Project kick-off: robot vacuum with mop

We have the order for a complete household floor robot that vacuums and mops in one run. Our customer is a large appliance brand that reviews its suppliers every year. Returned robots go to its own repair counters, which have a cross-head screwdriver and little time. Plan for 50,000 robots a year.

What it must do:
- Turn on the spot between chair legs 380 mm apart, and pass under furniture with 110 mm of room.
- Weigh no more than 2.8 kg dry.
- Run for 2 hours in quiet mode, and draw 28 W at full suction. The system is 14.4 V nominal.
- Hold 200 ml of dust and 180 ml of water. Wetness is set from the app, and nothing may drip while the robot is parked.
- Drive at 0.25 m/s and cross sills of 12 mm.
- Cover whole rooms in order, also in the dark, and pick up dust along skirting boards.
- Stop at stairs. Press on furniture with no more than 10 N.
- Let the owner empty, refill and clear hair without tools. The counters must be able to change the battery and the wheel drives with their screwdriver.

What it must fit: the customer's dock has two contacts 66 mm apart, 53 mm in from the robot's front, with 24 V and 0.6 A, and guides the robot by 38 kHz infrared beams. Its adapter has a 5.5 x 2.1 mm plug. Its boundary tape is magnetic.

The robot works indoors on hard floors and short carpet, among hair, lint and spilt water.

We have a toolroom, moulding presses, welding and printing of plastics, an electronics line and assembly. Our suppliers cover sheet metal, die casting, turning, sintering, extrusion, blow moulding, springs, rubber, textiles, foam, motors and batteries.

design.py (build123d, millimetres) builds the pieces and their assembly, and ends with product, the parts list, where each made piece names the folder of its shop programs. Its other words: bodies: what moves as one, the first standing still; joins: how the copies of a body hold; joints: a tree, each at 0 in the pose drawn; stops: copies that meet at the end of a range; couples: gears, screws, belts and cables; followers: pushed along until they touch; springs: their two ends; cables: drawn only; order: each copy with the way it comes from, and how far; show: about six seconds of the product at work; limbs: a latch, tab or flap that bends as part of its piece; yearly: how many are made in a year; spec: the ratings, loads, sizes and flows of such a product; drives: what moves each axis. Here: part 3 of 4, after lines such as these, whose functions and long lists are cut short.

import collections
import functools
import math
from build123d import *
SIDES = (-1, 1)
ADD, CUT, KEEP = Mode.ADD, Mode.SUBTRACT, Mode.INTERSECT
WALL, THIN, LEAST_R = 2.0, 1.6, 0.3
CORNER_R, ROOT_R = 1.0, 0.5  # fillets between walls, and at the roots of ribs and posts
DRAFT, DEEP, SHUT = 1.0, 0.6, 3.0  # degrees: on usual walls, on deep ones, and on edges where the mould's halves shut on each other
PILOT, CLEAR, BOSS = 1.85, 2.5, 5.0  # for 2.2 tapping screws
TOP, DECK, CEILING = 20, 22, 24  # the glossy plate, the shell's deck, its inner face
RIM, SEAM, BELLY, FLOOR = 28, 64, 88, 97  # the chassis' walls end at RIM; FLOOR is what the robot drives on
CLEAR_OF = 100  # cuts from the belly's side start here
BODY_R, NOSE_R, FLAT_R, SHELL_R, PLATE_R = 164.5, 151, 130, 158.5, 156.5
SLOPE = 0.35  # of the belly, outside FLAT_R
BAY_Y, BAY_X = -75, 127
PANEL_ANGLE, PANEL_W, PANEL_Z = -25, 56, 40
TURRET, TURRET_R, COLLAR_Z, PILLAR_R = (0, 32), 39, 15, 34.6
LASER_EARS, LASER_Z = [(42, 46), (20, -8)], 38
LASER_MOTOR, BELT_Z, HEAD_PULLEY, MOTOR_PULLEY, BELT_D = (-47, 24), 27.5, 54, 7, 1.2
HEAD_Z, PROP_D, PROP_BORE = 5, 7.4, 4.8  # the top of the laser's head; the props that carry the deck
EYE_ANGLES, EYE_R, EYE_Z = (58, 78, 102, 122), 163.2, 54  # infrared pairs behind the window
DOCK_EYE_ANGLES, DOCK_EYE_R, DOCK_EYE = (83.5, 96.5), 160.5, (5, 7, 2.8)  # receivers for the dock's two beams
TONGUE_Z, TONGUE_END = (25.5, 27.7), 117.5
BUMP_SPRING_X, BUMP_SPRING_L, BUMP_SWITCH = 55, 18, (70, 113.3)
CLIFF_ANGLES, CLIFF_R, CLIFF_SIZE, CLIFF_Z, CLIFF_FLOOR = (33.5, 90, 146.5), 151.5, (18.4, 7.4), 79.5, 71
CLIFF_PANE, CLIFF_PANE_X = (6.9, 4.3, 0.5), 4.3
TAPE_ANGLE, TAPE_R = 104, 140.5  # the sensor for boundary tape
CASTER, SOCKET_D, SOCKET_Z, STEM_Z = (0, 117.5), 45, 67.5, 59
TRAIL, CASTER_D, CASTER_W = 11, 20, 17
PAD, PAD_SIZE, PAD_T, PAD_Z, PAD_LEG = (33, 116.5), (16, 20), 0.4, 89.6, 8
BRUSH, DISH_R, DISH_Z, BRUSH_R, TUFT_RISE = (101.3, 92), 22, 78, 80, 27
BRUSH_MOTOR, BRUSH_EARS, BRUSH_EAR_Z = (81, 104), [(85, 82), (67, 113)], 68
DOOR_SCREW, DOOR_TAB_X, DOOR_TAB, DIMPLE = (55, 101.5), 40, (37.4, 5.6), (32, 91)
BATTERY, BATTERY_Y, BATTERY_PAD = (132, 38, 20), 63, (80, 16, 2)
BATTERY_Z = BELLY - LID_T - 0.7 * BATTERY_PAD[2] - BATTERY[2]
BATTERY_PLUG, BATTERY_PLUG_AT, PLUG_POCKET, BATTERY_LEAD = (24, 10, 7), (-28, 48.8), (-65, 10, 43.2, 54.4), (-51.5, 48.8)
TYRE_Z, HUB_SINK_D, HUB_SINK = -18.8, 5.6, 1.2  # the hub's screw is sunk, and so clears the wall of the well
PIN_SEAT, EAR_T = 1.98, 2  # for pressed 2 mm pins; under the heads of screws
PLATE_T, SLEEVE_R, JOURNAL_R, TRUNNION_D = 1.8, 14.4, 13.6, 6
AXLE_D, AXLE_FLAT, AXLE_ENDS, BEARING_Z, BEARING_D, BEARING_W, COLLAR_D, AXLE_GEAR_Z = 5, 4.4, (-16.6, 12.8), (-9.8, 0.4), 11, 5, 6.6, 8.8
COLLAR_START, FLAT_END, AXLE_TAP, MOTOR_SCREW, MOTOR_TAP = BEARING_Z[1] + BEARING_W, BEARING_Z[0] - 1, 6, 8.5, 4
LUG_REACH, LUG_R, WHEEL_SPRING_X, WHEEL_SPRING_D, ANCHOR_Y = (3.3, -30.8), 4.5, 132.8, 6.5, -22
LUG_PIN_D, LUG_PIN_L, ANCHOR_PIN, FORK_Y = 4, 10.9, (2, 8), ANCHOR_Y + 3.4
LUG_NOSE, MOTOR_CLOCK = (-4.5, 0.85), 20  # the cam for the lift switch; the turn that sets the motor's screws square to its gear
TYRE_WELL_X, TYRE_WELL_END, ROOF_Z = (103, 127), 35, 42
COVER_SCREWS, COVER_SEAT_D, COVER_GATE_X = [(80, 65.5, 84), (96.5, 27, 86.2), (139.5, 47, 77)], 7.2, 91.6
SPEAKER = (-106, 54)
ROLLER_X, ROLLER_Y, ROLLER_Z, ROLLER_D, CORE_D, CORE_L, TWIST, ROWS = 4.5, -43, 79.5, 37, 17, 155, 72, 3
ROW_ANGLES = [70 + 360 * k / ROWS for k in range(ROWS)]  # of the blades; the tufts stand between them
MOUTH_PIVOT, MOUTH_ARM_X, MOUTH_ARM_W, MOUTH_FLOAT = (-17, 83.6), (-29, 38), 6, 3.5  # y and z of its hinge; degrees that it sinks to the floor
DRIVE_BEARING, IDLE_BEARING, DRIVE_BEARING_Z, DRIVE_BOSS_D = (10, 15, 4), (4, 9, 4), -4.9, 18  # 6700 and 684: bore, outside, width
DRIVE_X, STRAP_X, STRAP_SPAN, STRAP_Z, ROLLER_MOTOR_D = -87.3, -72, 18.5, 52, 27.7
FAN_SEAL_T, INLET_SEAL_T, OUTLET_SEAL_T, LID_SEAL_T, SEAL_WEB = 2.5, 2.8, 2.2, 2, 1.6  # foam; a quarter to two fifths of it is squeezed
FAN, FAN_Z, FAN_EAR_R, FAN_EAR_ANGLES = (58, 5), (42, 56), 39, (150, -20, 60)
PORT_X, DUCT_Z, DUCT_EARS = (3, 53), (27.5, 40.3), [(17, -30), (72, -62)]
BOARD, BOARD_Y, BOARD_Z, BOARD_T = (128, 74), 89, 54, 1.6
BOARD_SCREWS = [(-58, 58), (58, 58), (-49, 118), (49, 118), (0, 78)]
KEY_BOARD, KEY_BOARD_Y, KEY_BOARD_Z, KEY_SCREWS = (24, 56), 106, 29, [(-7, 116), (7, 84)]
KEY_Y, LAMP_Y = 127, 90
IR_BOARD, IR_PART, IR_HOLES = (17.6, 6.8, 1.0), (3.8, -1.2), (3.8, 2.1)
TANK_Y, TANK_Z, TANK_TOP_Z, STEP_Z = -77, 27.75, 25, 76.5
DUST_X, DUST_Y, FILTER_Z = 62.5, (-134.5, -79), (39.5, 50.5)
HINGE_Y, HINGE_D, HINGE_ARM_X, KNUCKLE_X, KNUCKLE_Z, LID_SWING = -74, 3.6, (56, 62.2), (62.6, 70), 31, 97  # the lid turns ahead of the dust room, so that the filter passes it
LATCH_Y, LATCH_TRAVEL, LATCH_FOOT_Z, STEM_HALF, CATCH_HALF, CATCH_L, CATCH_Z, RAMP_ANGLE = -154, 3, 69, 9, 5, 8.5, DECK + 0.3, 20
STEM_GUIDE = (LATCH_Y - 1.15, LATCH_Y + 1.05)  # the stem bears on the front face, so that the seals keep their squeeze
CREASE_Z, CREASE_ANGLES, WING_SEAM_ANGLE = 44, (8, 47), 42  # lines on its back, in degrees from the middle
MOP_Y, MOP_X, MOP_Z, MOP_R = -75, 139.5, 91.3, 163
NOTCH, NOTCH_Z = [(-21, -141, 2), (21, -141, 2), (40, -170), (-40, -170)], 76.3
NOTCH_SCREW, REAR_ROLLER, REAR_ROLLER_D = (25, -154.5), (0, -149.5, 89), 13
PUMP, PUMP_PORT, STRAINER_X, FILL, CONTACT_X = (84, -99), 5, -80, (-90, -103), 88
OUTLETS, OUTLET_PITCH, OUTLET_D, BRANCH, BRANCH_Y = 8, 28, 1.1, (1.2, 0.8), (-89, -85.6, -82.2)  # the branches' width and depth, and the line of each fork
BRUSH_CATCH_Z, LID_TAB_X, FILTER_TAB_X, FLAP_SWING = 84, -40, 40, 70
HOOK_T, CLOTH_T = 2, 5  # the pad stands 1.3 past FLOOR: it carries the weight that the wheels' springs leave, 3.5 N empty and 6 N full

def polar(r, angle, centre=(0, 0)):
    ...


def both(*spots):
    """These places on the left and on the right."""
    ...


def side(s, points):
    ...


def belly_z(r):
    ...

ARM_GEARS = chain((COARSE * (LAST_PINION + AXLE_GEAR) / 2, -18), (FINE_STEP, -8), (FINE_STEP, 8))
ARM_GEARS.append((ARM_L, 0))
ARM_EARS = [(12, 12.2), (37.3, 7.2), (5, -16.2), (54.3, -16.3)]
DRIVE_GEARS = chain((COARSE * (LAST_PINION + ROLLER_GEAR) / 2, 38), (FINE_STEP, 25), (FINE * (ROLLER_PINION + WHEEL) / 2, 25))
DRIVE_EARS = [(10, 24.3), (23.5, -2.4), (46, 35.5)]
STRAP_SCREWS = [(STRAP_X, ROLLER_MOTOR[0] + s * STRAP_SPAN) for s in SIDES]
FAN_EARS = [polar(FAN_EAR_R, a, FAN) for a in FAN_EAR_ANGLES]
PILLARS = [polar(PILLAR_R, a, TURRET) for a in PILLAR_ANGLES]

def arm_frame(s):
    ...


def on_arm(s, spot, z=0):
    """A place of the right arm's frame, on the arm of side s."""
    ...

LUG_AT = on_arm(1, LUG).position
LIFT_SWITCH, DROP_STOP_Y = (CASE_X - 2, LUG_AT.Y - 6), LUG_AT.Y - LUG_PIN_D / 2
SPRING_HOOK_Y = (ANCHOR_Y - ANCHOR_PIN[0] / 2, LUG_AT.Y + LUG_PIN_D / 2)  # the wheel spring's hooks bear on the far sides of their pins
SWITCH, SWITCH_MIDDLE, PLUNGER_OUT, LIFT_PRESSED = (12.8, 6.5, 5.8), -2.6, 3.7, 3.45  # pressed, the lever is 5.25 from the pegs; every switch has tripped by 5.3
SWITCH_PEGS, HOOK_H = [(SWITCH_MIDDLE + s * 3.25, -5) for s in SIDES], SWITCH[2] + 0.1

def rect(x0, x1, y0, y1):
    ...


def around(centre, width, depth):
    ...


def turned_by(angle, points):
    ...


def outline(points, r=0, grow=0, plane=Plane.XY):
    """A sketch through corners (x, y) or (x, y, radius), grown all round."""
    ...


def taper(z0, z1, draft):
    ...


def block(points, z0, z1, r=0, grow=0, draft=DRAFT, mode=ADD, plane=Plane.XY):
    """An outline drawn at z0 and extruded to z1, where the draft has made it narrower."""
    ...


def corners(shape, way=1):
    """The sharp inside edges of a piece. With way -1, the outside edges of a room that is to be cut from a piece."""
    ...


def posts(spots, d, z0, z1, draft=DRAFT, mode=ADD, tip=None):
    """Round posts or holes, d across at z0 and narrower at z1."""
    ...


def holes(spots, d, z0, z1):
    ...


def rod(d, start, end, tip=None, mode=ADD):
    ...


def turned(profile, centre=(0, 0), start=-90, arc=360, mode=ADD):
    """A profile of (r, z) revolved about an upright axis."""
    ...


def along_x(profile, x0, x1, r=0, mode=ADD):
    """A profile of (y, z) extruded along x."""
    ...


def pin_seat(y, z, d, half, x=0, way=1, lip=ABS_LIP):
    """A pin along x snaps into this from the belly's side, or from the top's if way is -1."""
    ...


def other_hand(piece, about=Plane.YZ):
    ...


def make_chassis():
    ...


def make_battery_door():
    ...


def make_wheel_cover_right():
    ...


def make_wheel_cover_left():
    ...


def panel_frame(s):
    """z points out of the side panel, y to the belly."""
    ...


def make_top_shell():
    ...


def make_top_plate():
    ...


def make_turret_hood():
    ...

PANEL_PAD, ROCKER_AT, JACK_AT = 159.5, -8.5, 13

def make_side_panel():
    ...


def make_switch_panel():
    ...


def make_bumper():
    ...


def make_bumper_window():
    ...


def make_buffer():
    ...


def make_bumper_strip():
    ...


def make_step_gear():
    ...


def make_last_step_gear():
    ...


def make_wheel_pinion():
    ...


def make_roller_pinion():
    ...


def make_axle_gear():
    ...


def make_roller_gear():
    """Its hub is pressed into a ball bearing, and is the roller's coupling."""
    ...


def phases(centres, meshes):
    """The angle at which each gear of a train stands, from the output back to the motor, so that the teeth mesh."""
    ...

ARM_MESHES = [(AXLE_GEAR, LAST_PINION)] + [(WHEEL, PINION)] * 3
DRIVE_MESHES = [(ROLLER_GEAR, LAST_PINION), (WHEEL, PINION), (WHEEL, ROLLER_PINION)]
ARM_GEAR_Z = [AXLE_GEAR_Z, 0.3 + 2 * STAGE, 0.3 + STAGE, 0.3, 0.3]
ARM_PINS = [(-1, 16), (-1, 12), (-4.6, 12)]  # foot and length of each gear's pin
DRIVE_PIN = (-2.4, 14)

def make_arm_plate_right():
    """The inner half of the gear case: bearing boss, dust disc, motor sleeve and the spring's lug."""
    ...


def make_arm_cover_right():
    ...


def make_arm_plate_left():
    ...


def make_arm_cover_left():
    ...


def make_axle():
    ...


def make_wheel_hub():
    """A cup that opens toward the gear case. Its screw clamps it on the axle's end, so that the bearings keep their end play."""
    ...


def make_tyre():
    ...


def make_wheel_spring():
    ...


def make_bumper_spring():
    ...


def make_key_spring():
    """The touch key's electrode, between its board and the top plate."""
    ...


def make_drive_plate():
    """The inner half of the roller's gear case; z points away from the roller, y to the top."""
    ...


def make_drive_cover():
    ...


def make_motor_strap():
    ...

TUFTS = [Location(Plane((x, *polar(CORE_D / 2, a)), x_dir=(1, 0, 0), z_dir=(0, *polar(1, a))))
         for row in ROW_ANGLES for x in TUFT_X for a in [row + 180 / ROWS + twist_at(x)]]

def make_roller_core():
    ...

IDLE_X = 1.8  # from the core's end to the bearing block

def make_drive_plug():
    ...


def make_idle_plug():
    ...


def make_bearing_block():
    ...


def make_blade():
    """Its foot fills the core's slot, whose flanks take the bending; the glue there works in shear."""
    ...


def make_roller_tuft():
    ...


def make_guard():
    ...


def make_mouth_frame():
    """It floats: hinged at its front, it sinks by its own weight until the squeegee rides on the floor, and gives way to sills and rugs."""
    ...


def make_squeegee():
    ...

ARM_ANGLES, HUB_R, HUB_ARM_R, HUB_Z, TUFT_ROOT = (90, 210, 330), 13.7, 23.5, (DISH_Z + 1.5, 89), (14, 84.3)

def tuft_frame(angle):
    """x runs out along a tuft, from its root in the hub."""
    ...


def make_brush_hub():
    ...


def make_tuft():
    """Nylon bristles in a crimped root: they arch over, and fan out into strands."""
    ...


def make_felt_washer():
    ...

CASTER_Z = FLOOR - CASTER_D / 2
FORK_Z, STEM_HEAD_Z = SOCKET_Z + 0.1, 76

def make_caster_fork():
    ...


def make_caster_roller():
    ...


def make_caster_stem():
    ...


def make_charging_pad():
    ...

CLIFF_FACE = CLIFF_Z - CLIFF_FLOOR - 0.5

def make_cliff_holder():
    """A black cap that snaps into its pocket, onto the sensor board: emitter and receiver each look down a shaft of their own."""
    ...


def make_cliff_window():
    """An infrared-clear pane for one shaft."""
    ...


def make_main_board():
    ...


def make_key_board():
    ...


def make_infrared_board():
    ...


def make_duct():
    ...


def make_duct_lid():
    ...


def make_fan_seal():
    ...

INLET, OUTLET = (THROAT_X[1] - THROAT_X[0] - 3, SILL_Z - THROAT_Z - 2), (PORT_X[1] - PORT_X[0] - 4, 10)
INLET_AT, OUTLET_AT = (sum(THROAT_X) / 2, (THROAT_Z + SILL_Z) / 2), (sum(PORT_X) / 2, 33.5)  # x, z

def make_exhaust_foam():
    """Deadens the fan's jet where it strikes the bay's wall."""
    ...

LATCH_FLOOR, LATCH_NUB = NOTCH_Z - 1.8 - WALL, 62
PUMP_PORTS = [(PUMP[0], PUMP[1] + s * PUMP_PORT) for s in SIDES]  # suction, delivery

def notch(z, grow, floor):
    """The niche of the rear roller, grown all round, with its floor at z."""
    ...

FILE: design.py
def make_tank_top():
    with BuildPart() as top:
        flange = [(121, TANK_Y, 2), (121, -91, 1), (BAY_X - 1, -91, 1), (BAY_X - 1, -180, 0)]  # its corners slide on the chassis' rim
        block(flange + side(-1, flange[::-1]), TANK_Z, TANK_TOP_Z, draft=0)
        posts([(0, 0)], 2 * BODY_R, TANK_Z, TANK_TOP_Z, mode=KEEP, tip=2 * BODY_R - 1.4)
        block(rect(-DUST_X - 0.2, DUST_X + 0.2, DUST_Y[0] - 0.9, DUST_Y[1] + 0.1), TOP, RIM, 1, draft=0, mode=CUT)
        for s in SIDES:  # the upper halves of the lid's knuckles; the open lid's arms bear on their front bars
            block(side(s, rect(PORT_X[1] + 0.5, KNUCKLE_X[1], TANK_Y - 1, HINGE_Y + 6.5)), TANK_Z, TANK_TOP_Z, 0.9, draft=0)
            block(side(s, rect(HINGE_ARM_X[0] - 0.4, KNUCKLE_X[0] + 0.1, DUST_Y[1] - 2, HINGE_Y + 2.9)), TOP, RIM, draft=0, mode=CUT)
            rod(HINGE_D, (s * HINGE_ARM_X[1], HINGE_Y, TANK_Z), (s * (KNUCKLE_X[1] - 2), HINGE_Y, TANK_Z), mode=CUT)
        front = DUST_Y[1] + 0.1  # bevelled for the lid's swing
        along_x([(front, TANK_Z), (front + 1.2, TANK_TOP_Z - 1), (front - 1, TANK_TOP_Z - 1), (front - 1, TANK_Z)], -HINGE_ARM_X[0], HINGE_ARM_X[0], mode=CUT)
        rear = DUST_Y[0] - 0.9
        along_x([(rear - 1, TANK_TOP_Z), (rear + 0.1, TANK_TOP_Z), (rear + 0.7, TANK_TOP_Z + 0.7), (rear + 0.1, TANK_TOP_Z + 1.3), (rear - 1, TANK_TOP_Z + 1.3)], -4, 4)  # the dust lid's catch
        block(rect(-18.6, 18.6, LATCH_Y - 3, STEM_GUIDE[0]), TANK_Z - 1, 37.8, draft=0.5)  # hides the latch's stem and stops the latch
        for s in SIDES:  # guide its shoulders
            block(side(s, rect(CATCH_HALF + 0.4, STEM_HALF + 1, STEM_GUIDE[1], LATCH_Y + 3.4)), TANK_Z - 1, TANK_Z + 5, draft=0.5)
        block(rect(-STEM_HALF - 0.3, STEM_HALF + 0.3, *STEM_GUIDE), TOP, RIM, draft=0, mode=CUT)
        block(rect(-CATCH_HALF - 0.4, CATCH_HALF + 0.4, LATCH_Y, LATCH_Y - 0.6 + CATCH_L), TOP, RIM, draft=0, mode=CUT)
        holes([FILL], 14, TOP, RIM)
        holes([FILL], 22, TOP, TANK_TOP_Z + 1.2)
        holes([(FILL[0] + 13, FILL[1])], 9, TOP, TANK_TOP_Z + 1.5)  # for a fingernail under the plug
        block(around((LID_TAB_X, rear - 7), 18.4, 10), TANK_Z - 1, TANK_Z + 2, 2, draft=0)  # and under the lid's tab
        block(around((LID_TAB_X, rear - 3), 15, 8), TOP, TANK_TOP_Z + 1.7, draft=0, mode=CUT)
        block(around((LID_TAB_X, rear - 7), 16, 7.6), TANK_TOP_Z - 0.1, TANK_Z + 0.8, 1, mode=CUT)
        holes([(FILL[0] + 15, FILL[1] - 20)], 1.2, TOP, RIM)  # vent
        posts([PUMP], 4, TANK_Z - 1, PUMP_Z)
        block(around((OUTLET_AT[0], TANK_Y - WALL / 2 - 0.05), OUTLET[0] - 0.4, WALL - 0.1), TANK_Z, TANK_Z + LID_SEAL_T, draft=0)  # carries the wall on over the outlet, for the lid's seal
        inside = BODY_R - WALL - 0.2
        for s in SIDES:  # tongues that locate it in the tank for welding
            turned(rect(inside - 1.2, inside, TANK_Z - 1, TANK_Z + 1.5), start=270 + 29 * s - 19, arc=38)
            block(side(s, rect(DUST_X + 3, CONTACT_X - 10, TANK_Y - WALL - 1.45, TANK_Y - WALL - 0.25)), TANK_Z - 1, TANK_Z + 1.5, draft=0)
    return top.part


PUMP_Z = BELLY - WALL - 42


DUST_PLAN = [(-DUST_X, DUST_Y[0], 3), (DUST_X, DUST_Y[0], 3), (DUST_X, DUST_Y[1], 0.3), (-DUST_X, DUST_Y[1], 0.3)]
LID_SQUEEZE = SEAL_WEB / 4


def make_dust_lid():
    thick = TANK_Z - TANK_TOP_Z - 0.2
    with BuildPart() as lid:
        block(rect(-HINGE_ARM_X[1], HINGE_ARM_X[1], DUST_Y[0] - 0.6, DUST_Y[1] - 0.2), TANK_Z, TANK_Z - thick, draft=0)
        for s in SIDES:  # two arms reach over the tank's front wall to the hinge
            along_x([(DUST_Y[1] - 1, TANK_Z), (DUST_Y[1] - 1, TANK_Z - thick), (HINGE_Y + thick, TANK_Z - thick, thick - 0.1), (HINGE_Y + thick, TANK_Z)], *sorted(s * x for x in HINGE_ARM_X))
            rod(HINGE_D - 0.2, (s * (HINGE_ARM_X[0] + 1), HINGE_Y, TANK_Z), (s * (KNUCKLE_X[1] - 2.3), HINGE_Y, TANK_Z))
        with BuildPart():  # the rib that backs the seal
            block(rect(-DUST_X, DUST_X, *DUST_Y), TANK_Z, TANK_Z + LID_SEAL_T, 3, LID_SQUEEZE - SEAL_WEB, 0)
            block(rect(-DUST_X, DUST_X, *DUST_Y), TANK_Z, TANK_Z + LID_SEAL_T, 3, LID_SQUEEZE - SEAL_WEB - 1.2, 0, CUT)
            block(around((0, DUST_Y[0]), 26, 8), TANK_Z, RIM + 3, draft=0, mode=CUT)
        block(around((LID_TAB_X, DUST_Y[0] - 3), 14, 7), TANK_Z - thick, TANK_Z - thick + 1.3, 1, draft=0)  # to lift it by
        block(around((0, DUST_Y[0] + 2), 24, 10), TOP, TANK_TOP_Z + 1.15, 2, draft=0, mode=CUT)  # for the catch
        block(around((0, DUST_Y[0] + 1.2), 23, 1.2), TOP, RIM + 1, 0.5, draft=0, mode=CUT)  # leaves a bar that springs past the catch
    return lid.part


def make_lid_seal():
    """A narrow frame of foam round the lid's rib; the room's walls squeeze it by a quarter."""
    with BuildPart() as seal:
        block(DUST_PLAN, 0, LID_SEAL_T, grow=LID_SQUEEZE, draft=0)
        block(rect(-DUST_X, DUST_X, *DUST_Y), 0, LID_SEAL_T, 3, LID_SQUEEZE - SEAL_WEB, 0, CUT)
        block(around((0, DUST_Y[0] + 1.5), 25, 2), 0, LID_SEAL_T, draft=0)  # wider over the slit of the catch
    return seal.part


def make_latch():
    """z points out of the tank's back, y to the belly. Its stem runs in the tank's top, and its two runners on ribs 42 further down."""
    tip, shoulder = 1 - CATCH_L, TANK_TOP_Z + 0.5
    with BuildPart() as latch:
        half = [(STEM_HALF, shoulder), (STEM_HALF, 38), (18.4, 38), (18.4, LATCH_FOOT_Z), (15.4, LATCH_FOOT_Z), (15.4, 57), (1.7, 57), (1.7, LATCH_NUB)]
        block(half + side(-1, half[::-1]), -1, 1, draft=0)
        with BuildPart():  # the catch: its ramp runs on past the shell's rim
            along_x([(CATCH_Z + 0.02, 1), (CATCH_Z, 0.2), (CATCH_Z + taper(0.2, tip, RAMP_ANGLE), tip), (shoulder + 0.3, tip), (shoulder + 0.45, 1)], -CATCH_HALF - 1, CATCH_HALF + 1)
            block(around((0, CATCH_Z), 2 * CATCH_HALF, 20), 1, tip - 1, draft=0.5, mode=KEEP)
        block(rect(-17.4, 17.4, 49.7, 51.9), 0, 6)
        block(rect(-16.2, 16.2, 49.6, 52), 0, 10)  # the finger ledge
        block(rect(-17.4, 17.4, 38.3, 40.3), 0, 6)
        block(rect(-17.4, 17.4, 54.7, 56.7), 0, 6)
        for s in SIDES:
            block(side(s, rect(16.4, 18.4, 38, LATCH_FOOT_Z)), 0, 6.2)
        fillet(corners(latch.part).filter_by(Axis.X).filter_by_position(Axis.Y, 40, 55).filter_by(lambda edge: edge.length > 30), ROOT_R)
    return latch.part

def mop_body(w):
    with BuildPart() as part:
        turned([(0, NOTCH_Z - 1.8 - w), (MOP_R + 0.1 - w, NOTCH_Z - 1.8 - w), (MOP_R - 0.4 - w, MOP_Z - w, 2.5 - w), (0, MOP_Z - w)], start=180, arc=180)
        block(rect(-MOP_X, MOP_X, -180, MOP_Y), 70, CLEAR_OF, 5, 0.3 - w, mode=KEEP)
    return part.part


WATER_OUTLETS = [(OUTLET_PITCH * (k - (OUTLETS - 1) / 2), BRANCH_Y[-1]) for k in range(OUTLETS)]


def branches(half):
    """From the middle the water forks three times, so that all outlets have ways of one length. These are narrow, and meter it:
    a whole burst of the pump would need 320 Pa in one last branch, and a dry outlet opens at 260."""
    plans, forks, start = [], [0], PUMP_PORTS[1][1]
    for level, y in enumerate(BRANCH_Y):
        reach = OUTLET_PITCH * OUTLETS / 2 ** (level + 2)
        for x in forks:
            tee = [(half, start), (half, y - half), (reach + half, y - half), (reach + half, y + half)]
            plans.append([(x + u, v) for u, v in tee + side(-1, tee[::-1])])
        forks, start = [x + s * reach for x in forks for s in SIDES], y
    return plans


def under_wings():
    """The mop plate's wings lie over the belly."""
    with BuildPart() as room:
        turned([(0, 60), (175, 60), (175, belly_z(175) + 0.25), (FLAT_R, BELLY + 0.25), (0, BELLY + 0.25)])
    return room.part


def make_mop_plate():
    with BuildPart() as room:
        add(mop_body(1.8))
        fillet(corners(room.part, -1).filter_by_position(Axis.Z, NOTCH_Z, MOP_Z), ROOT_R)
        add(under_wings())
        add(notch(NOTCH_Z - 1.8, 1.8, CORNER_R), mode=CUT)
        fillet(room.edges(Select.NEW).filter_by_position(Axis.Z, BELLY + 1, MOP_Z), ROOT_R)
    y, z = REAR_ROLLER[1:]
    with BuildPart() as plate:
        add(mop_body(0))
        add(room.part, mode=CUT)
        add(notch(NOTCH_Z, 0, ROOT_R), mode=CUT)
        for spot in both((104, BAY_Y - 1)):  # bear on the bay's wall, so that a full tank cannot sag off its latch
            block(around(spot, 8, 1.5), BELLY + 1, BELLY - 5)
        # the rear roller's fork
        block(rect(-12.5, 12.5, y - 5, -140), NOTCH_Z - 1, MOP_Z, 1)
        block(rect(-2.9, 2.9, y - 8, y + 7.3), MOP_Z + 1, NOTCH_Z + 1.5, mode=CUT)
        for s in SIDES:
            block(side(s, rect(4.8, 10.6, y - 3.2, y + 7)), NOTCH_Z - 2, z - 3.6, 0.5, mode=CUT)
        pin_seat(y, z, 2, 7.1)
        # channels, welded to the tank's floor: from the strainer to the pump, and from the pump to the middle
        mains = [(STRAINER_X, *PUMP_PORTS[0]), (0, *PUMP_PORTS[1])]
        for x0, x1, at in mains:
            block(rect(x0 - 3.4, x1 + 3.4, at - 3.4, at + 3.4), MOP_Z - 1, BELLY, 3, draft=0)
        for branch in branches(BRANCH[0] / 2 + 1.2):
            block(branch, MOP_Z - 1, BELLY, draft=0)
        for x0, x1, at in mains:
            block(rect(x0 - 2.1, x1 + 2.1, at - 2.1, at + 2.1), MOP_Z - 1.8, BELLY - 1, 1.7, draft=0, mode=CUT)
        for branch in branches(BRANCH[0] / 2):
            block(branch, BELLY + BRANCH[1], BELLY - 1, draft=0, mode=CUT)
        holes(WATER_OUTLETS, OUTLET_D, BELLY, CLEAR_OF)
        for angle in (270 + s * WING_SEAM_ANGLE for s in SIDES):  # the lines where the wings begin
            block(turned_by(angle, rect(MOP_R - 0.5, MOP_R + 1, -0.5, 0.5)), NOTCH_Z - 4, MOP_Z + 1, draft=-DEEP, mode=CUT)
        holes(both(NOTCH_SCREW), CLEAR, 70, NOTCH_Z + 1)
    return plate.part


def make_rear_roller():
    with BuildPart() as roller:
        turned([(1.1, -2.5), (3, -2.5), (3, -1.9), (REAR_ROLLER_D / 2, -1.9, 1.4), (REAR_ROLLER_D / 2, 1.9, 1.4), (3, 1.9), (3, 2.5), (1.1, 2.5)])
    return roller.part


def make_fill_plug():
    with BuildPart() as plug:
        turned([(0, 0), (10.6, 0), (10.6, 1.2), (7.2, 1.2), (7.2, 2.85), (7.6, 3.3), (6.4, 5.5), (5.2, 5.5), (5.3, 1.2), (0, 1.2)])
    return plug.part


def cloth_outline(inset=0):
    """Sketch of the mop pad."""
    r, front = MOP_R - 1 - inset, MOP_Y - 0.5 - inset
    with BuildSketch() as sketch:
        Circle(r)
        add(outline(rect(-135, 135, -180, MOP_Y - 0.5), 7, -inset), mode=KEEP)
        add(outline(NOTCH, grow=inset + 0.3), mode=CUT)
        fillet([v for v in sketch.vertices() if abs(math.hypot(v.X, v.Y) - r) < 0.01 and abs(v.X) < 60 and v.Y < front], 6 - inset)
    return sketch.sketch


HEM_W, HEM_T = 3, 4.2


def make_mop_pad():
    with BuildPart() as pad:
        extrude(cloth_outline(HEM_W), CLOTH_T)
    return pad.part


def make_mop_hem():
    """The overlock seam round the pad's edge."""
    with BuildPart() as hem:
        extrude(cloth_outline(), HEM_T)
        fillet(hem.edges().filter_by(Plane.XY), 1.7)
        extrude(cloth_outline(HEM_W), HEM_T, mode=CUT)
    return hem.part


def make_hook_strip():
    with BuildPart() as strip:
        block(around((0, 0), 70, 12), 0, HOOK_T, draft=0)
    return strip.part


# ---------------------------------------------------------------- bought parts

def tapping_screw(d, length, head, high):
    with BuildPart() as screw:
        turned([(0, high), (head * 0.33, high), (head / 2, high * 0.58), (head / 2, 0), (d / 2, 0), (d / 2, 0.8 * d - length), (0.1 * d, -length), (0, -length)])
        for angle in (0, 90):
            block(turned_by(angle, around((0, 0), head * 0.5, head * 0.13)), high * 0.45, high + 1, draft=0, mode=CUT)
    return screw.part


def machine_screw(d, length, head, high):
    with BuildPart() as screw:
        turned([(0, high), (head * 0.29, high), (head / 2, high * 0.45), (head / 2, 0), (d / 2, 0), (d / 2, 0.12 * d - length), (0.38 * d, -length), (0, -length)])
        for angle in (0, 90):
            block(turned_by(angle, around((0, 0), head * 0.5, head * 0.13)), high * 0.45, high + 1, draft=0, mode=CUT)
    return screw.part


def dowel(d, length):
    with BuildPart() as pin:
        turned([(0, 0), (0.4 * d, 0), (d / 2, 0.1 * d), (d / 2, length - 0.1 * d), (0.4 * d, length), (0, length)])
    return pin.part


def inner_ring(bore, outside, width):
    with BuildPart() as part:
        turned(rect(bore / 2, bore / 2 + 0.16 * (outside - bore), 0, width))
    return part.part


def outer_ring(bore, outside, width):
    inside, r = bore / 2 + 0.16 * (outside - bore) + 0.16, outside / 2
    with BuildPart() as part:
        turned([(inside, 0), (r - 0.3, 0), (r, 0.3), (r, width - 0.3), (r - 0.3, width), (inside, width)])
    return part.part


def make_inner_ring():
    return inner_ring(AXLE_D, BEARING_D, BEARING_W)


def make_outer_ring():
    return outer_ring(AXLE_D, BEARING_D, BEARING_W)


def make_e_clip():
    with BuildPart() as clip:
        turned(rect(1.6, 3.5, 0, 0.6))
        block([(0, -1.35), (5, -1.8), (5, 1.8), (0, 1.35)], -1, 1, draft=0, mode=CUT)
    return clip.part


def can_motor(d, length, boss, shaft, across):
    """The face is z = 0, with two M3 holes 17 apart."""
    turned([(shaft / 2 + 0.03, 1.6), (boss / 2, 1.6), (boss / 2, 0), (d / 2, 0, 1), (d / 2, -length), (shaft / 2 + 0.03, -length), (shaft / 2 + 0.03, 2 - length), (d / 2 - 3.5, 2 - length), (d / 2 - 3.5, -5), (shaft / 2 + 0.03, -5)])
    holes([polar(MOTOR_SCREW, across + a) for a in (0, 180)], 3, -MOTOR_TAP, 1)


def armature(d, length, shaft, out, tail):
    turned([(0, out), (shaft / 2, out), (shaft / 2, -5.1), (d / 2 - 3.9, -5.1), (d / 2 - 3.9, 2.1 - length), (shaft / 2, 2.1 - length), (shaft / 2, -length - tail), (0, -length - tail)])


WHEEL_MOTOR, ROLLER_MOTOR_L = (24.4, 30.8), 38


def make_wheel_motor():
    with BuildPart() as motor:
        can_motor(*WHEEL_MOTOR, 6.5, 2, 90)
        turned(rect(1.5, 11.5, -WHEEL_MOTOR[1] - 1.6, -WHEEL_MOTOR[1]))  # the encoder's board
        block(around(polar(9, 0), 4, 8), -WHEEL_MOTOR[1] - 1, -WHEEL_MOTOR[1] - 5.5, draft=0)
    return motor.part


def make_wheel_rotor():
    with BuildPart() as rotor:
        armature(*WHEEL_MOTOR, 2, PLATE_T + 3, 5.5)
        posts([(0, 0)], 12, -WHEEL_MOTOR[1] - 3, -WHEEL_MOTOR[1] - 5.5, 0)  # the encoder's magnet
    return rotor.part


def make_roller_motor():
    with BuildPart() as motor:
        can_motor(ROLLER_MOTOR_D, ROLLER_MOTOR_L, 10, 2.3, 115)
        turned(rect(1.2, 5, -ROLLER_MOTOR_L - 2.5, -ROLLER_MOTOR_L))
    return motor.part


def make_roller_rotor():
    with BuildPart() as rotor:
        armature(ROLLER_MOTOR_D, ROLLER_MOTOR_L, 2.3, WALL + 10.3, 2)
    return rotor.part


BRUSH_BOX_Z = (64, DISH_Z - WALL - 0.1)


@functools.cache
def make_brush_motor_right():
    low, high = BRUSH_BOX_Z
    with BuildPart() as unit:
        posts([BRUSH], 21, low, high, 0)
        posts([BRUSH_MOTOR, [(a + b) / 2 for a, b in zip(BRUSH, BRUSH_MOTOR)]], 23, low, high, 0)
        posts([BRUSH_MOTOR], 20.4, low - 25, low, 0)
        posts([BRUSH], 8, high, DISH_Z - 0.1, 0)
        for ear, to in zip(BRUSH_EARS, ((88, 92), (76, 107))):
            posts([ear, [(2 * a + b) / 3 for a, b in zip(ear, to)]], 7, BRUSH_EAR_Z - 2, BRUSH_EAR_Z, 0)
        holes(BRUSH_EARS, CLEAR, 60, 70)
        holes([BRUSH], 6.06, low + 2, DISH_Z)
    return unit.part


def make_brush_motor_left():
    return other_hand(make_brush_motor_right())


def make_brush_shaft():
    with BuildPart() as shaft:
        posts([(0, 0)], 6, BRUSH_BOX_Z[0] + 2.05, HUB_Z[0], 0)
        block(around((0, 0), 4.06, 4.06), HUB_Z[0], HUB_Z[1] - 2.6, draft=0)
        for s in SIDES:
            along_x([(s * y, BRUSH_CATCH_Z + z) for y, z in ((2, -0.5), (2.29, -0.16), (2.29, 0.1), (2, 0.8))], -1.5, 1.5)
        block(rect(-4, 4, -0.6, 0.6), DISH_Z - 2, HUB_Z[1], draft=0, mode=CUT)
    return shaft.part


FAN_OUTLET = (27, -38)


def make_fan_housing():
    top, bottom = FAN_Z
    with BuildPart() as fan:
        posts([(0, 0)], 69, top, bottom, 0)
        block(rect(FAN_OUTLET[0] - 11, FAN_OUTLET[0] + 7.5, FAN_OUTLET[1], 0), top, bottom, draft=0)
        for angle in FAN_EAR_ANGLES:
            block(turned_by(angle, rect(33, FAN_EAR_R + 3.5, -3.5, 3.5)), bottom - 2, bottom, 3, draft=0)
        posts([(0, 0)], 30, bottom, bottom + 14, 0)  # the motor, with its driver on the back
        posts([(0, 0)], 35, bottom + 14, bottom + 15.6, 0)
        holes([(0, 0)], 66, top + 1.2, bottom - 1.2)
        block(rect(FAN_OUTLET[0] - 9.5, FAN_OUTLET[0] + 6, FAN_OUTLET[1] - 1, 0), top + 1.2, bottom - 1.2, draft=0, mode=CUT)
        holes([(0, 0)], 24, top - 1, top + 2)
        holes([(0, 0)], 22.1, bottom - 2, bottom + 12)
        holes([polar(FAN_EAR_R, a) for a in FAN_EAR_ANGLES], CLEAR, top, bottom + 1)
    return fan.part


def make_fan_impeller():
    top, bottom = FAN_Z
    with BuildPart() as impeller:
        posts([(0, 0)], 22, bottom - 3, bottom + 11.95, 0)
        posts([(0, 0)], 60, bottom - 3.4, bottom - 2.2, 0)
        turned(rect(12.5, 30, top + 2.4, top + 3.6))
        for k in range(9):
            block(turned_by(40 * k, [(13, 0), (14, 0), (24, 17), (23, 17.4)]), top + 3, bottom - 3, draft=0)
    return impeller.part


LASER_BASE_Z = (30, LASER_Z)
LASER_AXIS = (LASER_MOTOR[0] - TURRET[0], LASER_MOTOR[1] - TURRET[1])


def make_laser_base():
    top, bottom = LASER_BASE_Z
    ears = [(x - TURRET[0], y - TURRET[1]) for x, y in both(*LASER_EARS)]
    with BuildPart() as base:
        posts([(0, 0)], 70, top, bottom, 0)
        posts([LASER_AXIS, [v * 0.8 for v in LASER_AXIS]], 26, top, top + 4, 0)
        posts([LASER_AXIS], 22, top, bottom + 8, 0)
        posts(ears + [[v * 0.9 for v in ear] for ear in ears] + [[v * 0.8 for v in ear] for ear in ears], 8, bottom - EAR_T, bottom, 0)
        block(around((-9, 6), 14, 5), bottom, bottom + 4.5, draft=0)  # its socket
        holes(ears, CLEAR, top, bottom + 1)
        holes([(0, 0)], 32.1, top - 1, bottom - 2)
        holes([LASER_AXIS], 2.06, top - 1, bottom)
    return base.part


def make_laser_head():
    r, groove = 30, HEAD_PULLEY / 2
    with BuildPart() as head:
        turned([(0, HEAD_Z), (r, HEAD_Z, 1.5), (r, CEILING), (groove + 1, CEILING), (groove + 1, BELT_Z - 1), (groove, BELT_Z - 1), (groove, BELT_Z + 1), (groove + 1, BELT_Z + 1),
                (groove + 1, BELT_Z + 1.8), (16, BELT_Z + 1.8), (16, LASER_Z - 2.05), (0, LASER_Z - 2.05)])
        for y, d in ((-12, 5), (12, 7)):  # laser and lens
            rod(d, (22, y, 10.5), (32, y, 10.5), mode=CUT)
    return head.part


def make_laser_pulley():
    r = MOTOR_PULLEY / 2
    with BuildPart() as pulley:
        turned([(0, BELT_Z - 2), (r + 1, BELT_Z - 2), (r + 1, BELT_Z - 1), (r, BELT_Z - 1), (r, BELT_Z + 1), (r + 1, BELT_Z + 1), (r + 1, BELT_Z + 2), (1, BELT_Z + 2), (1, LASER_Z - 0.05), (0, LASER_Z - 0.05)])
    return pulley.part


def make_laser_belt():
    span, heading = math.hypot(*LASER_AXIS), math.degrees(math.atan2(LASER_AXIS[1], LASER_AXIS[0]))
    wrap = math.degrees(math.acos((HEAD_PULLEY - MOTOR_PULLEY) / 2 / span))
    with BuildPart() as belt:
        for grow, mode in ((BELT_D, ADD), (0, CUT)):
            big, small = ([polar(d / 2 + grow, heading + a, centre) for a in (wrap, far, -wrap)] for d, centre, far in ((HEAD_PULLEY, (0, 0), 180), (MOTOR_PULLEY, LASER_AXIS, 0)))
            with BuildSketch(Plane.XY.offset(BELT_Z - BELT_D / 2)):
                with BuildLine():
                    ThreePointArc(*big)
                    ThreePointArc(*small)
                    Line(big[0], small[0])
                    Line(big[2], small[2])
                make_face()
            extrude(amount=BELT_D, dir=(0, 0, 1), mode=mode)
    return belt.part


def make_battery():
    with BuildPart() as pack:
        along_x(rect(-BATTERY[1] / 2, BATTERY[1] / 2, 0, BATTERY[2]), -BATTERY[0] / 2, BATTERY[0] / 2, 9)
    return pack.part


def make_battery_plug():
    """Plug and socket of the battery's lead, mated."""
    with BuildPart() as plug:
        block(around((0, 0), *BATTERY_PLUG[:2]), 0, BATTERY_PLUG[2] - 2, draft=0)
        block(around((0, 0), 12, 3.4), 0, BATTERY_PLUG[2], draft=0)  # the latch
    return plug.part


def make_microswitch():
    long, deep, high = SWITCH
    with BuildPart() as switch:
        block(around((SWITCH_MIDDLE, -deep / 2), long, deep), -high / 2, high / 2, draft=0)
        holes(SWITCH_PEGS, 2, -high, high)
        rod(2.46, (0, -3.95, 0), (0, 1, 0), mode=CUT)
    return switch.part


def make_plunger():
    with BuildPart() as plunger:
        rod(2.4, (0, -0.3, 0), (0, PLUNGER_OUT, 0))
    return plunger.part


def make_speaker():
    with BuildPart() as speaker:
        turned([(0, 1), (9.5, 0), (11.5, 0), (11.5, 3), (6.5, 4), (6.5, 6.5), (0, 6.5)])
    return speaker.part


def make_tape_sensor():
    with BuildPart() as sensor:
        block(around((0, 0), 11, 7), 0, 1, 0.5, draft=0)
        block(around((-2.5, 0), 3, 4), 1, 2.5, draft=0)
    return sensor.part


def make_dock_receiver():
    """It looks along z; its three legs point to -y."""
    with BuildPart() as receiver:
        block(around((0, 0), *DOCK_EYE[:2]), 0, DOCK_EYE[2], draft=0)
        turned([(0, DOCK_EYE[2]), (2, DOCK_EYE[2]), (2, DOCK_EYE[2] + 2, 1.9), (0, DOCK_EYE[2] + 2)])
        for x in (-1.9, 0, 1.9):
            block(rect(x - 0.25, x + 0.25, -DOCK_EYE[1] / 2 - 3, 0), 0.9, 1.3, draft=0)
    return receiver.part


def make_rocker():
    with BuildPart() as rocker:
        block(around((0, 0), 21, 15), 0, 2, draft=0)
        block(around((0, 0), 19, 12.7), -11, 0, draft=0)
        block(around((0, 0), 7.8, 4.8), -17.1, -11, draft=0)
        block([(-8.3, 2), (8.3, 2), (8.3, 5.1), (-8.3, 3.1)], -5, 5, draft=0, plane=Plane.XZ)
    return rocker.part


def make_jack():
    with BuildPart() as jack:
        turned([(0, -13), (3.25, -13), (3.25, -8), (4, -8), (4, 0), (5, 0), (5, 2), (2.85, 2), (2.85, -7), (1, -7), (1, 0), (0, 0)])
    return jack.part


def make_jack_nut():
    with BuildPart() as nut:
        block([polar(6.3, 60 * k) for k in range(6)], 0, 2, draft=0)
        holes([(0, 0)], 8, -1, 3)
    return nut.part


def contact_block(reach):
    """Two poles in a block that slides into a notch of a wall; y points to the other half."""
    with BuildPart() as part:
        block(rect(-6.8, 6.8, -2.2, 0), 0, 6.9, draft=0)
        block(rect(-8.5, 8.5, -5.5, -2.2), 0, 6.9, draft=0)
        for s in SIDES:
            rod(2 if reach > 0.5 else 4.4, (3.5 * s, -1, 3.5), (3.5 * s, reach, 3.5))
    return part.part


def make_pump():
    with BuildPart() as pump:
        posts([(0, 0)], 18.96, BELLY - WALL - 18, BELLY - WALL, 0)
        posts([(0, 0)], 15.5, PUMP_Z, BELLY - WALL - 18, 0)
        posts([(0, s * PUMP_PORT) for s in SIDES], 3.5, BELLY - WALL, BELLY, 0)
        holes([(0, s * PUMP_PORT) for s in SIDES], 2, BELLY - 12, BELLY + 1)
        rod(2, (0, -PUMP_PORT - 1, BELLY - 11.5), (0, PUMP_PORT + 1, BELLY - 11.5), mode=CUT)
    return pump.part


def make_strainer():
    with BuildPart() as strainer:
        turned([(0, -4), (5, -4), (5, 0), (1.75, 0), (1.75, WALL), (1, WALL), (1, -2.6), (0, -2.6)])
        rod(1.6, (-6, 0, -1.6), (6, 0, -1.6), mode=CUT)
    return strainer.part


FILTER_GAP = 1.3  # between its frame and the mouth of the dust room


def make_filter():
    """A frame that lies on four ribs, with a mesh on the dust's side and pleats behind it. It is lifted out by two tabs, which the shut lid holds down."""
    (rear, front), thick = DUST_Y, FILTER_Z[1] - FILTER_Z[0]
    folds = [(rear + 2 + 2.55 * k, 1 + (thick - 3) * (k % 2)) for k in range(21)]
    middle, high = (rear + front) / 2, TANK_Z + 0.15 - FILTER_Z[0]
    with BuildPart() as part:
        block(DUST_PLAN, 0, thick, grow=-FILTER_GAP, draft=0)
        block(DUST_PLAN, -1, thick - 0.5, grow=-FILTER_GAP - 1.6, draft=0, mode=CUT)
        along_x(folds + [(y, z + 1) for y, z in folds[::-1]], -DUST_X + 2, DUST_X - 2)
        for x in (s * FILTER_TAB_X for s in SIDES):
            along_x([(rear + 2, 2), (rear + 2, 0), (middle - 14, 0), (middle - 11, high, 3), (middle + 11, high, 3), (middle + 14, 0), (front - 2, 0), (front - 2, 2)], x - 1, x + 1)
            along_x(around((middle, high + 1), 16, 2), x - 2, x + 2)
    return part.part


def make_filter_band():
    """The foam round the filter's frame. The room's walls squeeze it by a quarter: no dust passes, and the filter stays when the bin is tipped."""
    with BuildPart() as band:
        block(DUST_PLAN, 0.5, 4.5, grow=SEAL_WEB - FILTER_GAP, draft=0)
        block(DUST_PLAN, 0, 5, grow=-FILTER_GAP, draft=0, mode=CUT)
    return band.part


SERIES = {"PH": dict(maker="JST", amps=2, pitch=2, ends=3.9, deep=4.5, high=6, mated=8),
          "ZH": dict(maker="JST", amps=1, pitch=1.5, ends=3, deep=3.5, high=4.5, mated=5.6),
          "EH": dict(maker="JST", amps=3, pitch=2.5, ends=5, deep=3.8, high=6, mated=8.1),
          "PicoBlade": dict(maker="Molex", amps=1, pitch=1.25, ends=3, deep=3.2, high=4.2, mated=5.4)}


def socket(series, poles):
    """A socket with its keyed plug, standing on the board."""
    size = SERIES[series]
    long = size["pitch"] * (poles - 1) + size["ends"]
    with BuildPart() as part:
        block(around((0, 0), long, size["deep"]), 0, size["high"], draft=0)
        block(around((0, 0), long - 1.3, size["deep"] - 1.1), size["high"], size["mated"], draft=0)
    return part.part


# ---------------------------------------------------------------- where the copies stand

FLIP = Rot(0, 180, 0)  # own +z toward the top


def facing(origin, z_dir, x_dir=None):
    return Location(Plane(origin, x_dir=x_dir, z_dir=z_dir))


def behind_window(r, angle):
    """Own z looks out through the bumper, own y points to the belly."""
    return facing((*polar(r, angle), EYE_Z), (*polar(1, angle), 0), (*polar(1, angle + 90), 0))


def heads_to_belly(spots, z):
    return [Pos(x, y, z) for x, y in spots]


def heads_to_top(spots, z):
    return [Pos(x, y, z) * FLIP for x, y in spots]


ARM_PHASES, DRIVE_PHASES = phases(ARM_GEARS, ARM_MESHES), phases(DRIVE_GEARS, DRIVE_MESHES)
DRIVE = facing((DRIVE_X, ROLLER_Y, ROLLER_Z), (-1, 0, 0), (0, 1, 0))
ROLLER = Pos(ROLLER_X, ROLLER_Y, ROLLER_Z)
DRIVE_SEAT, IDLE_SEAT = DRIVE * Pos(0, 0, DRIVE_BEARING_Z), ROLLER * facing((CORE_L / 2 + IDLE_X, 0, 0), (1, 0, 0), (0, 1, 0))
SWITCH_PANEL = Location(panel_frame(-1))
JACK = SWITCH_PANEL * Pos(JACK_AT, (PANEL_Z + SEAM) / 2, PANEL_PAD)
ROCKER = SWITCH_PANEL * Pos(ROCKER_AT, (PANEL_Z + SEAM) / 2, PANEL_PAD)
MAIN_BOARD, LASER = Pos(0, BOARD_Y, BOARD_Z) * FLIP, Pos(*TURRET)
CLIFFS = [Pos(*polar(CLIFF_R, a), CLIFF_FLOOR) * Rot(0, 0, a - 90) for a in CLIFF_ANGLES]
EYES = [behind_window(EYE_R - IR_BOARD[2] - 0.02, a) for a in EYE_ANGLES]
DOCK_EYES = [behind_window(DOCK_EYE_R, a) for a in DOCK_EYE_ANGLES]
LIFT_SWITCH_Z, BUMP_SWITCH_Z = ROOF_Z - WALL - SWITCH[2] / 2, CEILING + SWITCH[2] / 2
SWITCHES = [Pos(s * x, y, z) * Rot(0, 90 - 90 * s, 0) for (x, y), z in ((LIFT_SWITCH, LIFT_SWITCH_Z), (BUMP_SWITCH, BUMP_SWITCH_Z)) for s in SIDES]
PLUNGERS = [place * Pos(0, -LIFT_PRESSED * (k < 2), 0) for k, place in enumerate(SWITCHES)]
TAPE = facing((*polar(TAPE_R, TAPE_ANGLE), belly_z(TAPE_R) - WALL - 0.04), (*polar(-SLOPE, TAPE_ANGLE), -1), (*polar(1, TAPE_ANGLE + 90), 0))
TANK_LEAN, FAN_MIDDLE = math.tan(math.radians(DEEP)), sum(FAN_Z) / 2


def arm_gear(s, k):
    return on_arm(s, ARM_GEARS[k], ARM_GEAR_Z[k]) * Rot(0, 0, s * ARM_PHASES[k])


def drive_gear(k, z, over=False):
    return DRIVE * Pos(*DRIVE_GEARS[k], z) * Rot(0, 0, DRIVE_PHASES[k]) * Rot(180 * over, 0, 0)


def on_tank_front(at, depth=0):
    """On the drafted front wall of the tank, own z toward the robot."""
    return facing((at[0], TANK_Y - (at[1] - TANK_Z + 3) * TANK_LEAN, at[1]), (0, 1, TANK_LEAN), (1, 0, 0)) * Pos(0, 0, -depth)


# Screws by what they hold
SCREWS = {
    "arm left": [on_arm(-1, ear, EAR_T) for ear in ARM_EARS], "arm right": [on_arm(1, ear, EAR_T) for ear in ARM_EARS],
    "drive": [DRIVE * Pos(*ear, EAR_T) for ear in DRIVE_EARS], "strap": heads_to_top(STRAP_SCREWS, STRAP_Z - 2.1),
    "cover left": [Pos(-x, y, z + (z > 86)) for x, y, z in COVER_SCREWS], "cover right": [Pos(x, y, z + (z > 86)) for x, y, z in COVER_SCREWS],
    "brush motors": heads_to_top(both(*BRUSH_EARS), BRUSH_EAR_Z - 2), "fan": heads_to_top(FAN_EARS, FAN_Z[1] - 2), "duct": heads_to_top(DUCT_EARS, DUCT_Z[0]),
    "board": heads_to_top(BOARD_SCREWS, BOARD_Z - BOARD_T), "laser": heads_to_top(both(*LASER_EARS), LASER_Z - EAR_T),
    "hood": heads_to_belly(PILLARS, COLLAR_Z + WALL), "key board": heads_to_belly(KEY_SCREWS, KEY_BOARD_Z + BOARD_T),
    "door": heads_to_belly(both(DOOR_SCREW), BELLY - 0.8), "mop plate": heads_to_belly(both(NOTCH_SCREW), NOTCH_Z)}
MOTOR_SCREWS = [on_arm(s, polar(MOTOR_SCREW, a + MOTOR_CLOCK, ARM_GEARS[-1])) for s in SIDES for a in (90, 270)] + [DRIVE * Pos(*polar(MOTOR_SCREW, a, DRIVE_GEARS[-1])) for a in (115, 295)]

# Sockets on the main board, by what is plugged in: series, poles, place in the robot, and angle. Only sockets of one pin-out take the same plug.
SOCKETS = {"battery": ("PH", 6, (-45, 57), 0), "roller motor": ("PH", 2, (-31, 57), 0), "laser": ("PicoBlade", 6, (-9, 57), 0), "fan": ("EH", 4, (13, 57), 0), "pump": ("EH", 3, (31, 57), 0),
           "main switch": ("PH", 4, (-51, 68), 90), "charging socket": ("EH", 2, (-51, 80), 90), "speaker": ("PicoBlade", 2, (-51, 92), 90),
           "wheel left": ("ZH", 6, (-59, 72), 90), "wheel right": ("ZH", 6, (59, 72), 90), "lift left": ("ZH", 2, (-59, 86), 90), "lift right": ("ZH", 2, (59, 86), 90),
           "cliff left": ("PH", 3, (-59, 97), 90), "cliff right": ("PH", 3, (59, 97), 90), "brush left": ("PH", 2, (-59, 107), 90), "brush right": ("PH", 2, (59, 107), 90),
           "bump left": ("ZH", 2, (-59, 116), 90), "bump right": ("ZH", 2, (59, 116), 90), "eyes left": ("PH", 9, (-33, 121), 0), "eyes right": ("PH", 9, (33, 121), 0),
           "pads": ("EH", 2, (-18, 121), 0), "tape": ("ZH", 3, (-9.5, 121), 0), "cliff nose": ("PH", 3, (0, 121), 0), "keys": ("ZH", 4, (10.5, 121), 0)}
POLES = {2: "Two", 3: "Three", 4: "Four", 6: "Six", 9: "Nine"}
PLUG_NAMES = {(series, poles): f"{POLES[poles]}-pole plug" if series == "PH" else f"{POLES[poles]}-pole {series} plug" for series, poles, _, _ in SOCKETS.values()}


def sockets(*kind):
    return [Pos(*at, BOARD_Z - BOARD_T) * Rot(0, 0, angle) * FLIP for series, poles, at, angle in SOCKETS.values() if (series, poles) == kind]


if __name__ == "__main__":
    step_gear, last_step_gear, axle_gear, wheel_pinion = make_step_gear(), make_last_step_gear(), make_axle_gear(), make_wheel_pinion()
    axle, wheel_hub, tyre, wheel_motor, wheel_rotor = make_axle(), make_wheel_hub(), make_tyre(), make_wheel_motor(), make_wheel_rotor()
    axle_inner, axle_outer, wheel_spring, bumper_spring = make_inner_ring(), make_outer_ring(), make_wheel_spring(), make_bumper_spring()
    blade, roller_tuft, brush_hub, tuft, brush_shaft, felt_washer = make_blade(), make_roller_tuft(), make_brush_hub(), make_tuft(), make_brush_shaft(), make_felt_washer()
    charging_pad_, cliff_window, infrared_board, microswitch, plunger = make_charging_pad(), make_cliff_window(), make_infrared_board(), make_microswitch(), make_plunger()
    cliff_holder, dock_receiver = make_cliff_holder(), make_dock_receiver()
    hook_strip, plugs, pins = make_hook_strip(), {kind: socket(*kind) for kind in PLUG_NAMES}, {length: dowel(2, length) for _, length in ARM_PINS}
    small_screw, long_screw, case_screw = tapping_screw(2.2, 6.5, 4.2, 1.8), tapping_screw(2.2, 13, 4.2, 1.8), tapping_screw(2.9, 9.5, 5.5, 2.4)
    motor_screw, wheel_screw = machine_screw(3, 5, 5.6, 2.4), machine_screw(2.5, 6, 5, 2.1)
    assembly = Compound(children=[
        Location() * make_chassis(),  # Chassis-1
        Location() * make_battery_door(),  # Battery door-1
        Location() * make_wheel_cover_left(),  # Wheel cover left-1
        Location() * make_wheel_cover_right(),  # Wheel cover right-1
        Location() * make_top_shell(),  # Top shell-1
        Location() * make_top_plate(),  # Top plate-1
        LASER * make_turret_hood(),  # Turret hood-1
        Location(panel_frame(1)) * make_side_panel(),  # Side panel-1
        SWITCH_PANEL * make_switch_panel(),  # Switch panel-1
        ROCKER * make_rocker(),  # Rocker switch-1
        JACK * make_jack(),  # Charging socket-1
        JACK * Pos(0, 0, -THIN - 2) * make_jack_nut(),  # Socket nut-1
        Location() * make_bumper(),  # Bumper-1
        Location() * make_bumper_window(),  # Bumper window-1
        Location() * make_buffer(),  # Buffer-1
        Location() * make_bumper_strip(),  # Bumper strip-1
        *[facing((s * BUMP_SPRING_X, TONGUE_END, sum(TONGUE_Z) / 2), (0, -1, 0)) * bumper_spring for s in SIDES],  # Bumper spring
        *[place * microswitch for place in SWITCHES],  # Microswitch
        *[place * plunger for place in PLUNGERS],  # Plunger
        *[place * infrared_board for place in CLIFFS + EYES],  # Infrared board
        *[place * cliff_holder for place in CLIFFS],  # Cliff holder
        *[place * Pos(s * CLIFF_PANE_X, 0, CLIFF_FACE - CLIFF_PANE[2]) * cliff_window for place in CLIFFS for s in SIDES],  # Cliff window
        *[place * dock_receiver for place in DOCK_EYES],  # Dock receiver
        TAPE * make_tape_sensor(),  # Tape sensor-1
        *[Pos(*spot, PAD_Z) * charging_pad_ for spot in both(PAD)],  # Charging pad
        Pos(*CASTER) * make_caster_fork(),  # Caster fork-1

        Pos(*CASTER, STEM_HEAD_Z) * make_caster_stem(),  # Caster stem-1
        Pos(*CASTER, STEM_Z - 0.75) * make_e_clip(),  # Stem clip-1
        facing((0, CASTER[1] - TRAIL, CASTER_Z), (1, 0, 0)) * make_caster_roller(),  # Caster roller-1
        facing((-13, CASTER[1] - TRAIL, CASTER_Z), (1, 0, 0)) * dowel(3, 26),  # Caster pin-1
        arm_frame(-1) * make_arm_plate_left(),  # Arm plate left-1
        arm_frame(1) * make_arm_plate_right(),  # Arm plate right-1
        arm_frame(-1) * make_arm_cover_left(),  # Arm cover left-1
        arm_frame(1) * make_arm_cover_right(),  # Arm cover right-1
        *[on_arm(s, ARM_GEARS[-1], -PLATE_T) * Rot(0, 0, s * MOTOR_CLOCK) * wheel_motor for s in SIDES],  # Wheel motor
        *[on_arm(s, ARM_GEARS[-1], -PLATE_T) * wheel_rotor for s in SIDES],  # Wheel rotor
        *[arm_gear(s, 4) * wheel_pinion for s in SIDES],  # Wheel pinion
        *[place * step_gear for place in [arm_gear(s, k) for s in SIDES for k in (3, 2)] + [drive_gear(2, 10.1, True)]],  # Step gear
        *[place * last_step_gear for place in [arm_gear(s, 1) for s in SIDES] + [drive_gear(1, 7.3, True)]],  # Last step gear
        *[arm_gear(s, 0) * axle_gear for s in SIDES],  # Axle gear
        *[on_arm(s, ARM_GEARS[1], ARM_PINS[0][0]) * pins[16] for s in SIDES],  # Long pin
        *[place * pins[12] for place in [on_arm(s, ARM_GEARS[k + 1], ARM_PINS[k][0]) for s in SIDES for k in (1, 2)] + [Pos(-6, *REAR_ROLLER[1:]) * Rot(0, 90, 0)]],  # Pin
        *[DRIVE * Pos(*centre, DRIVE_PIN[0]) * dowel(2, DRIVE_PIN[1]) for centre in DRIVE_GEARS[1:3]],  # Drive pin
        *[arm_frame(s) * axle for s in SIDES],  # Axle
        *[on_arm(s, (0, 0), z) * axle_inner for s in SIDES for z in BEARING_Z],  # Inner ring
        *[on_arm(s, (0, 0), z) * axle_outer for s in SIDES for z in BEARING_Z],  # Outer ring
        *[arm_frame(s) * wheel_hub for s in SIDES],  # Wheel hub
        *[arm_frame(s) * tyre for s in SIDES],  # Tyre
        *[on_arm(s, (0, 0), TYRE_Z + HUB_SINK) * FLIP * wheel_screw for s in SIDES],  # Wheel screw
        *[facing((s * WHEEL_SPRING_X, SPRING_HOOK_Y[0], LUG_AT.Z), (0, 1, 0)) * wheel_spring for s in SIDES],  # Wheel spring
        *[facing((s * WHEEL_SPRING_X - ANCHOR_PIN[1] / 2, ANCHOR_Y, LUG_AT.Z), (1, 0, 0)) * dowel(*ANCHOR_PIN) for s in SIDES],  # Spring pin
        DRIVE * make_drive_plate(),  # Drive plate-1
        DRIVE * make_drive_cover(),  # Drive cover-1
        DRIVE * Pos(*DRIVE_GEARS[-1], -WALL) * make_roller_motor(),  # Roller motor-1
        DRIVE * Pos(*DRIVE_GEARS[-1], -WALL) * make_roller_rotor(),  # Roller rotor-1
        drive_gear(3, 7.6) * make_roller_pinion(),  # Roller pinion-1
        drive_gear(0, 0) * make_roller_gear(),  # Roller gear-1
        Pos(STRAP_X, 0, 0) * make_motor_strap(),  # Motor strap-1
        ROLLER * make_roller_core(),  # Roller core-1
        ROLLER * facing((-CORE_L / 2, 0, 0), (-1, 0, 0), (0, 1, 0)) * make_drive_plug(),  # Drive plug-1
        ROLLER * facing((CORE_L / 2, 0, 0), (1, 0, 0), (0, 1, 0)) * make_idle_plug(),  # Idle plug-1
        IDLE_SEAT * make_bearing_block(),  # Bearing block-1
        DRIVE_SEAT * inner_ring(*DRIVE_BEARING),  # Drive inner ring-1
        DRIVE_SEAT * outer_ring(*DRIVE_BEARING),  # Drive outer ring-1
        IDLE_SEAT * inner_ring(*IDLE_BEARING),  # Idle inner ring-1
        IDLE_SEAT * outer_ring(*IDLE_BEARING),  # Idle outer ring-1
        *[ROLLER * Rot(a, 0, 0) * blade for a in ROW_ANGLES],  # Blade
        *[ROLLER * place * roller_tuft for place in TUFTS],  # Roller tuft
        Location() * make_guard(),  # Guard-1
        Location() * make_mouth_frame(),  # Mouth frame-1
        *[facing((x - 6, *MOUTH_PIVOT), (1, 0, 0)) * pins[12] for x in MOUTH_ARM_X],  # Mouth pin
        Location() * make_squeegee(),  # Squeegee-1
        Location() * make_brush_motor_left(),  # Brush motor left-1
        Location() * make_brush_motor_right(),  # Brush motor right-1
        Pos(-BRUSH[0], BRUSH[1]) * brush_shaft,  # Brush shaft left-1
        Pos(*BRUSH) * brush_shaft,  # Brush shaft right-1
        *[Pos(*spot, DISH_Z) * felt_washer for spot in both(BRUSH)],  # Felt washer
        *[Pos(*spot) * brush_hub for spot in both(BRUSH)],  # Brush hub
        *[Pos(*spot) * tuft_frame(a) * tuft for spot in both(BRUSH) for a in ARM_ANGLES],  # Tuft
        Pos(*FAN) * make_fan_housing(),  # Fan housing-1
        Pos(*FAN) * make_fan_impeller(),  # Fan impeller-1
        Pos(*FAN, FAN_Z[0] - FAN_SEAL_T) * make_fan_seal(),  # Fan seal-1
        facing((FAN[0] + FAN_OUTLET[0] - 2, BAY_Y + WALL - (CLEAR_OF - FAN_MIDDLE) * TANK_LEAN, FAN_MIDDLE), (0, 1, -TANK_LEAN), (1, 0, 0)) * make_exhaust_foam(),  # Exhaust foam-1
        Location() * make_duct(),  # Duct-1
        Location() * make_duct_lid(),  # Duct lid-1
        LASER * make_laser_base(),  # Laser base-1
        LASER * make_laser_head(),  # Laser head-1
        Pos(*LASER_MOTOR) * make_laser_pulley(),  # Laser pulley-1
        LASER * make_laser_belt(),  # Laser belt-1
        MAIN_BOARD * make_main_board(),  # Main board-1
        *[place * plugs["PH", 2] for place in sockets("PH", 2)],  # Two-pole plug
        *[place * plugs["PH", 3] for place in sockets("PH", 3)],  # Three-pole plug
        *[place * plugs["PH", 4] for place in sockets("PH", 4)],  # Four-pole plug
        *[place * plugs["PH", 6] for place in sockets("PH", 6)],  # Six-pole plug
        *[place * plugs["PH", 9] for place in sockets("PH", 9)],  # Nine-pole plug
        *[place * plugs["ZH", 2] for place in sockets("ZH", 2)],  # Two-pole ZH plug
        *[place * plugs["ZH", 3] for place in sockets("ZH", 3)],  # Three-pole ZH plug
        *[place * plugs["ZH", 4] for place in sockets("ZH", 4)],  # Four-pole ZH plug
        *[place * plugs["ZH", 6] for place in sockets("ZH", 6)],  # Six-pole ZH plug
        *[place * plugs["EH", 2] for place in sockets("EH", 2)],  # Two-pole EH plug
        *[place * plugs["EH", 3] for place in sockets("EH", 3)],  # Three-pole EH plug
        *[place * plugs["EH", 4] for place in sockets("EH", 4)],  # Four-pole EH plug
        *[place * plugs["PicoBlade", 2] for place in sockets("PicoBlade", 2)],  # Two-pole PicoBlade plug
        *[place * plugs["PicoBlade", 6] for place in sockets("PicoBlade", 6)],  # Six-pole PicoBlade plug
        Pos(0, KEY_BOARD_Y, KEY_BOARD_Z + BOARD_T) * FLIP * make_key_board(),  # Key board-1
        Pos(0, KEY_Y, DECK) * make_key_spring(),  # Key spring-1
        Pos(*SPEAKER, ROOF_Z - WALL) * FLIP * make_speaker(),  # Speaker-1
        Pos(0, BATTERY_Y, BATTERY_Z) * make_battery(),  # Battery-1
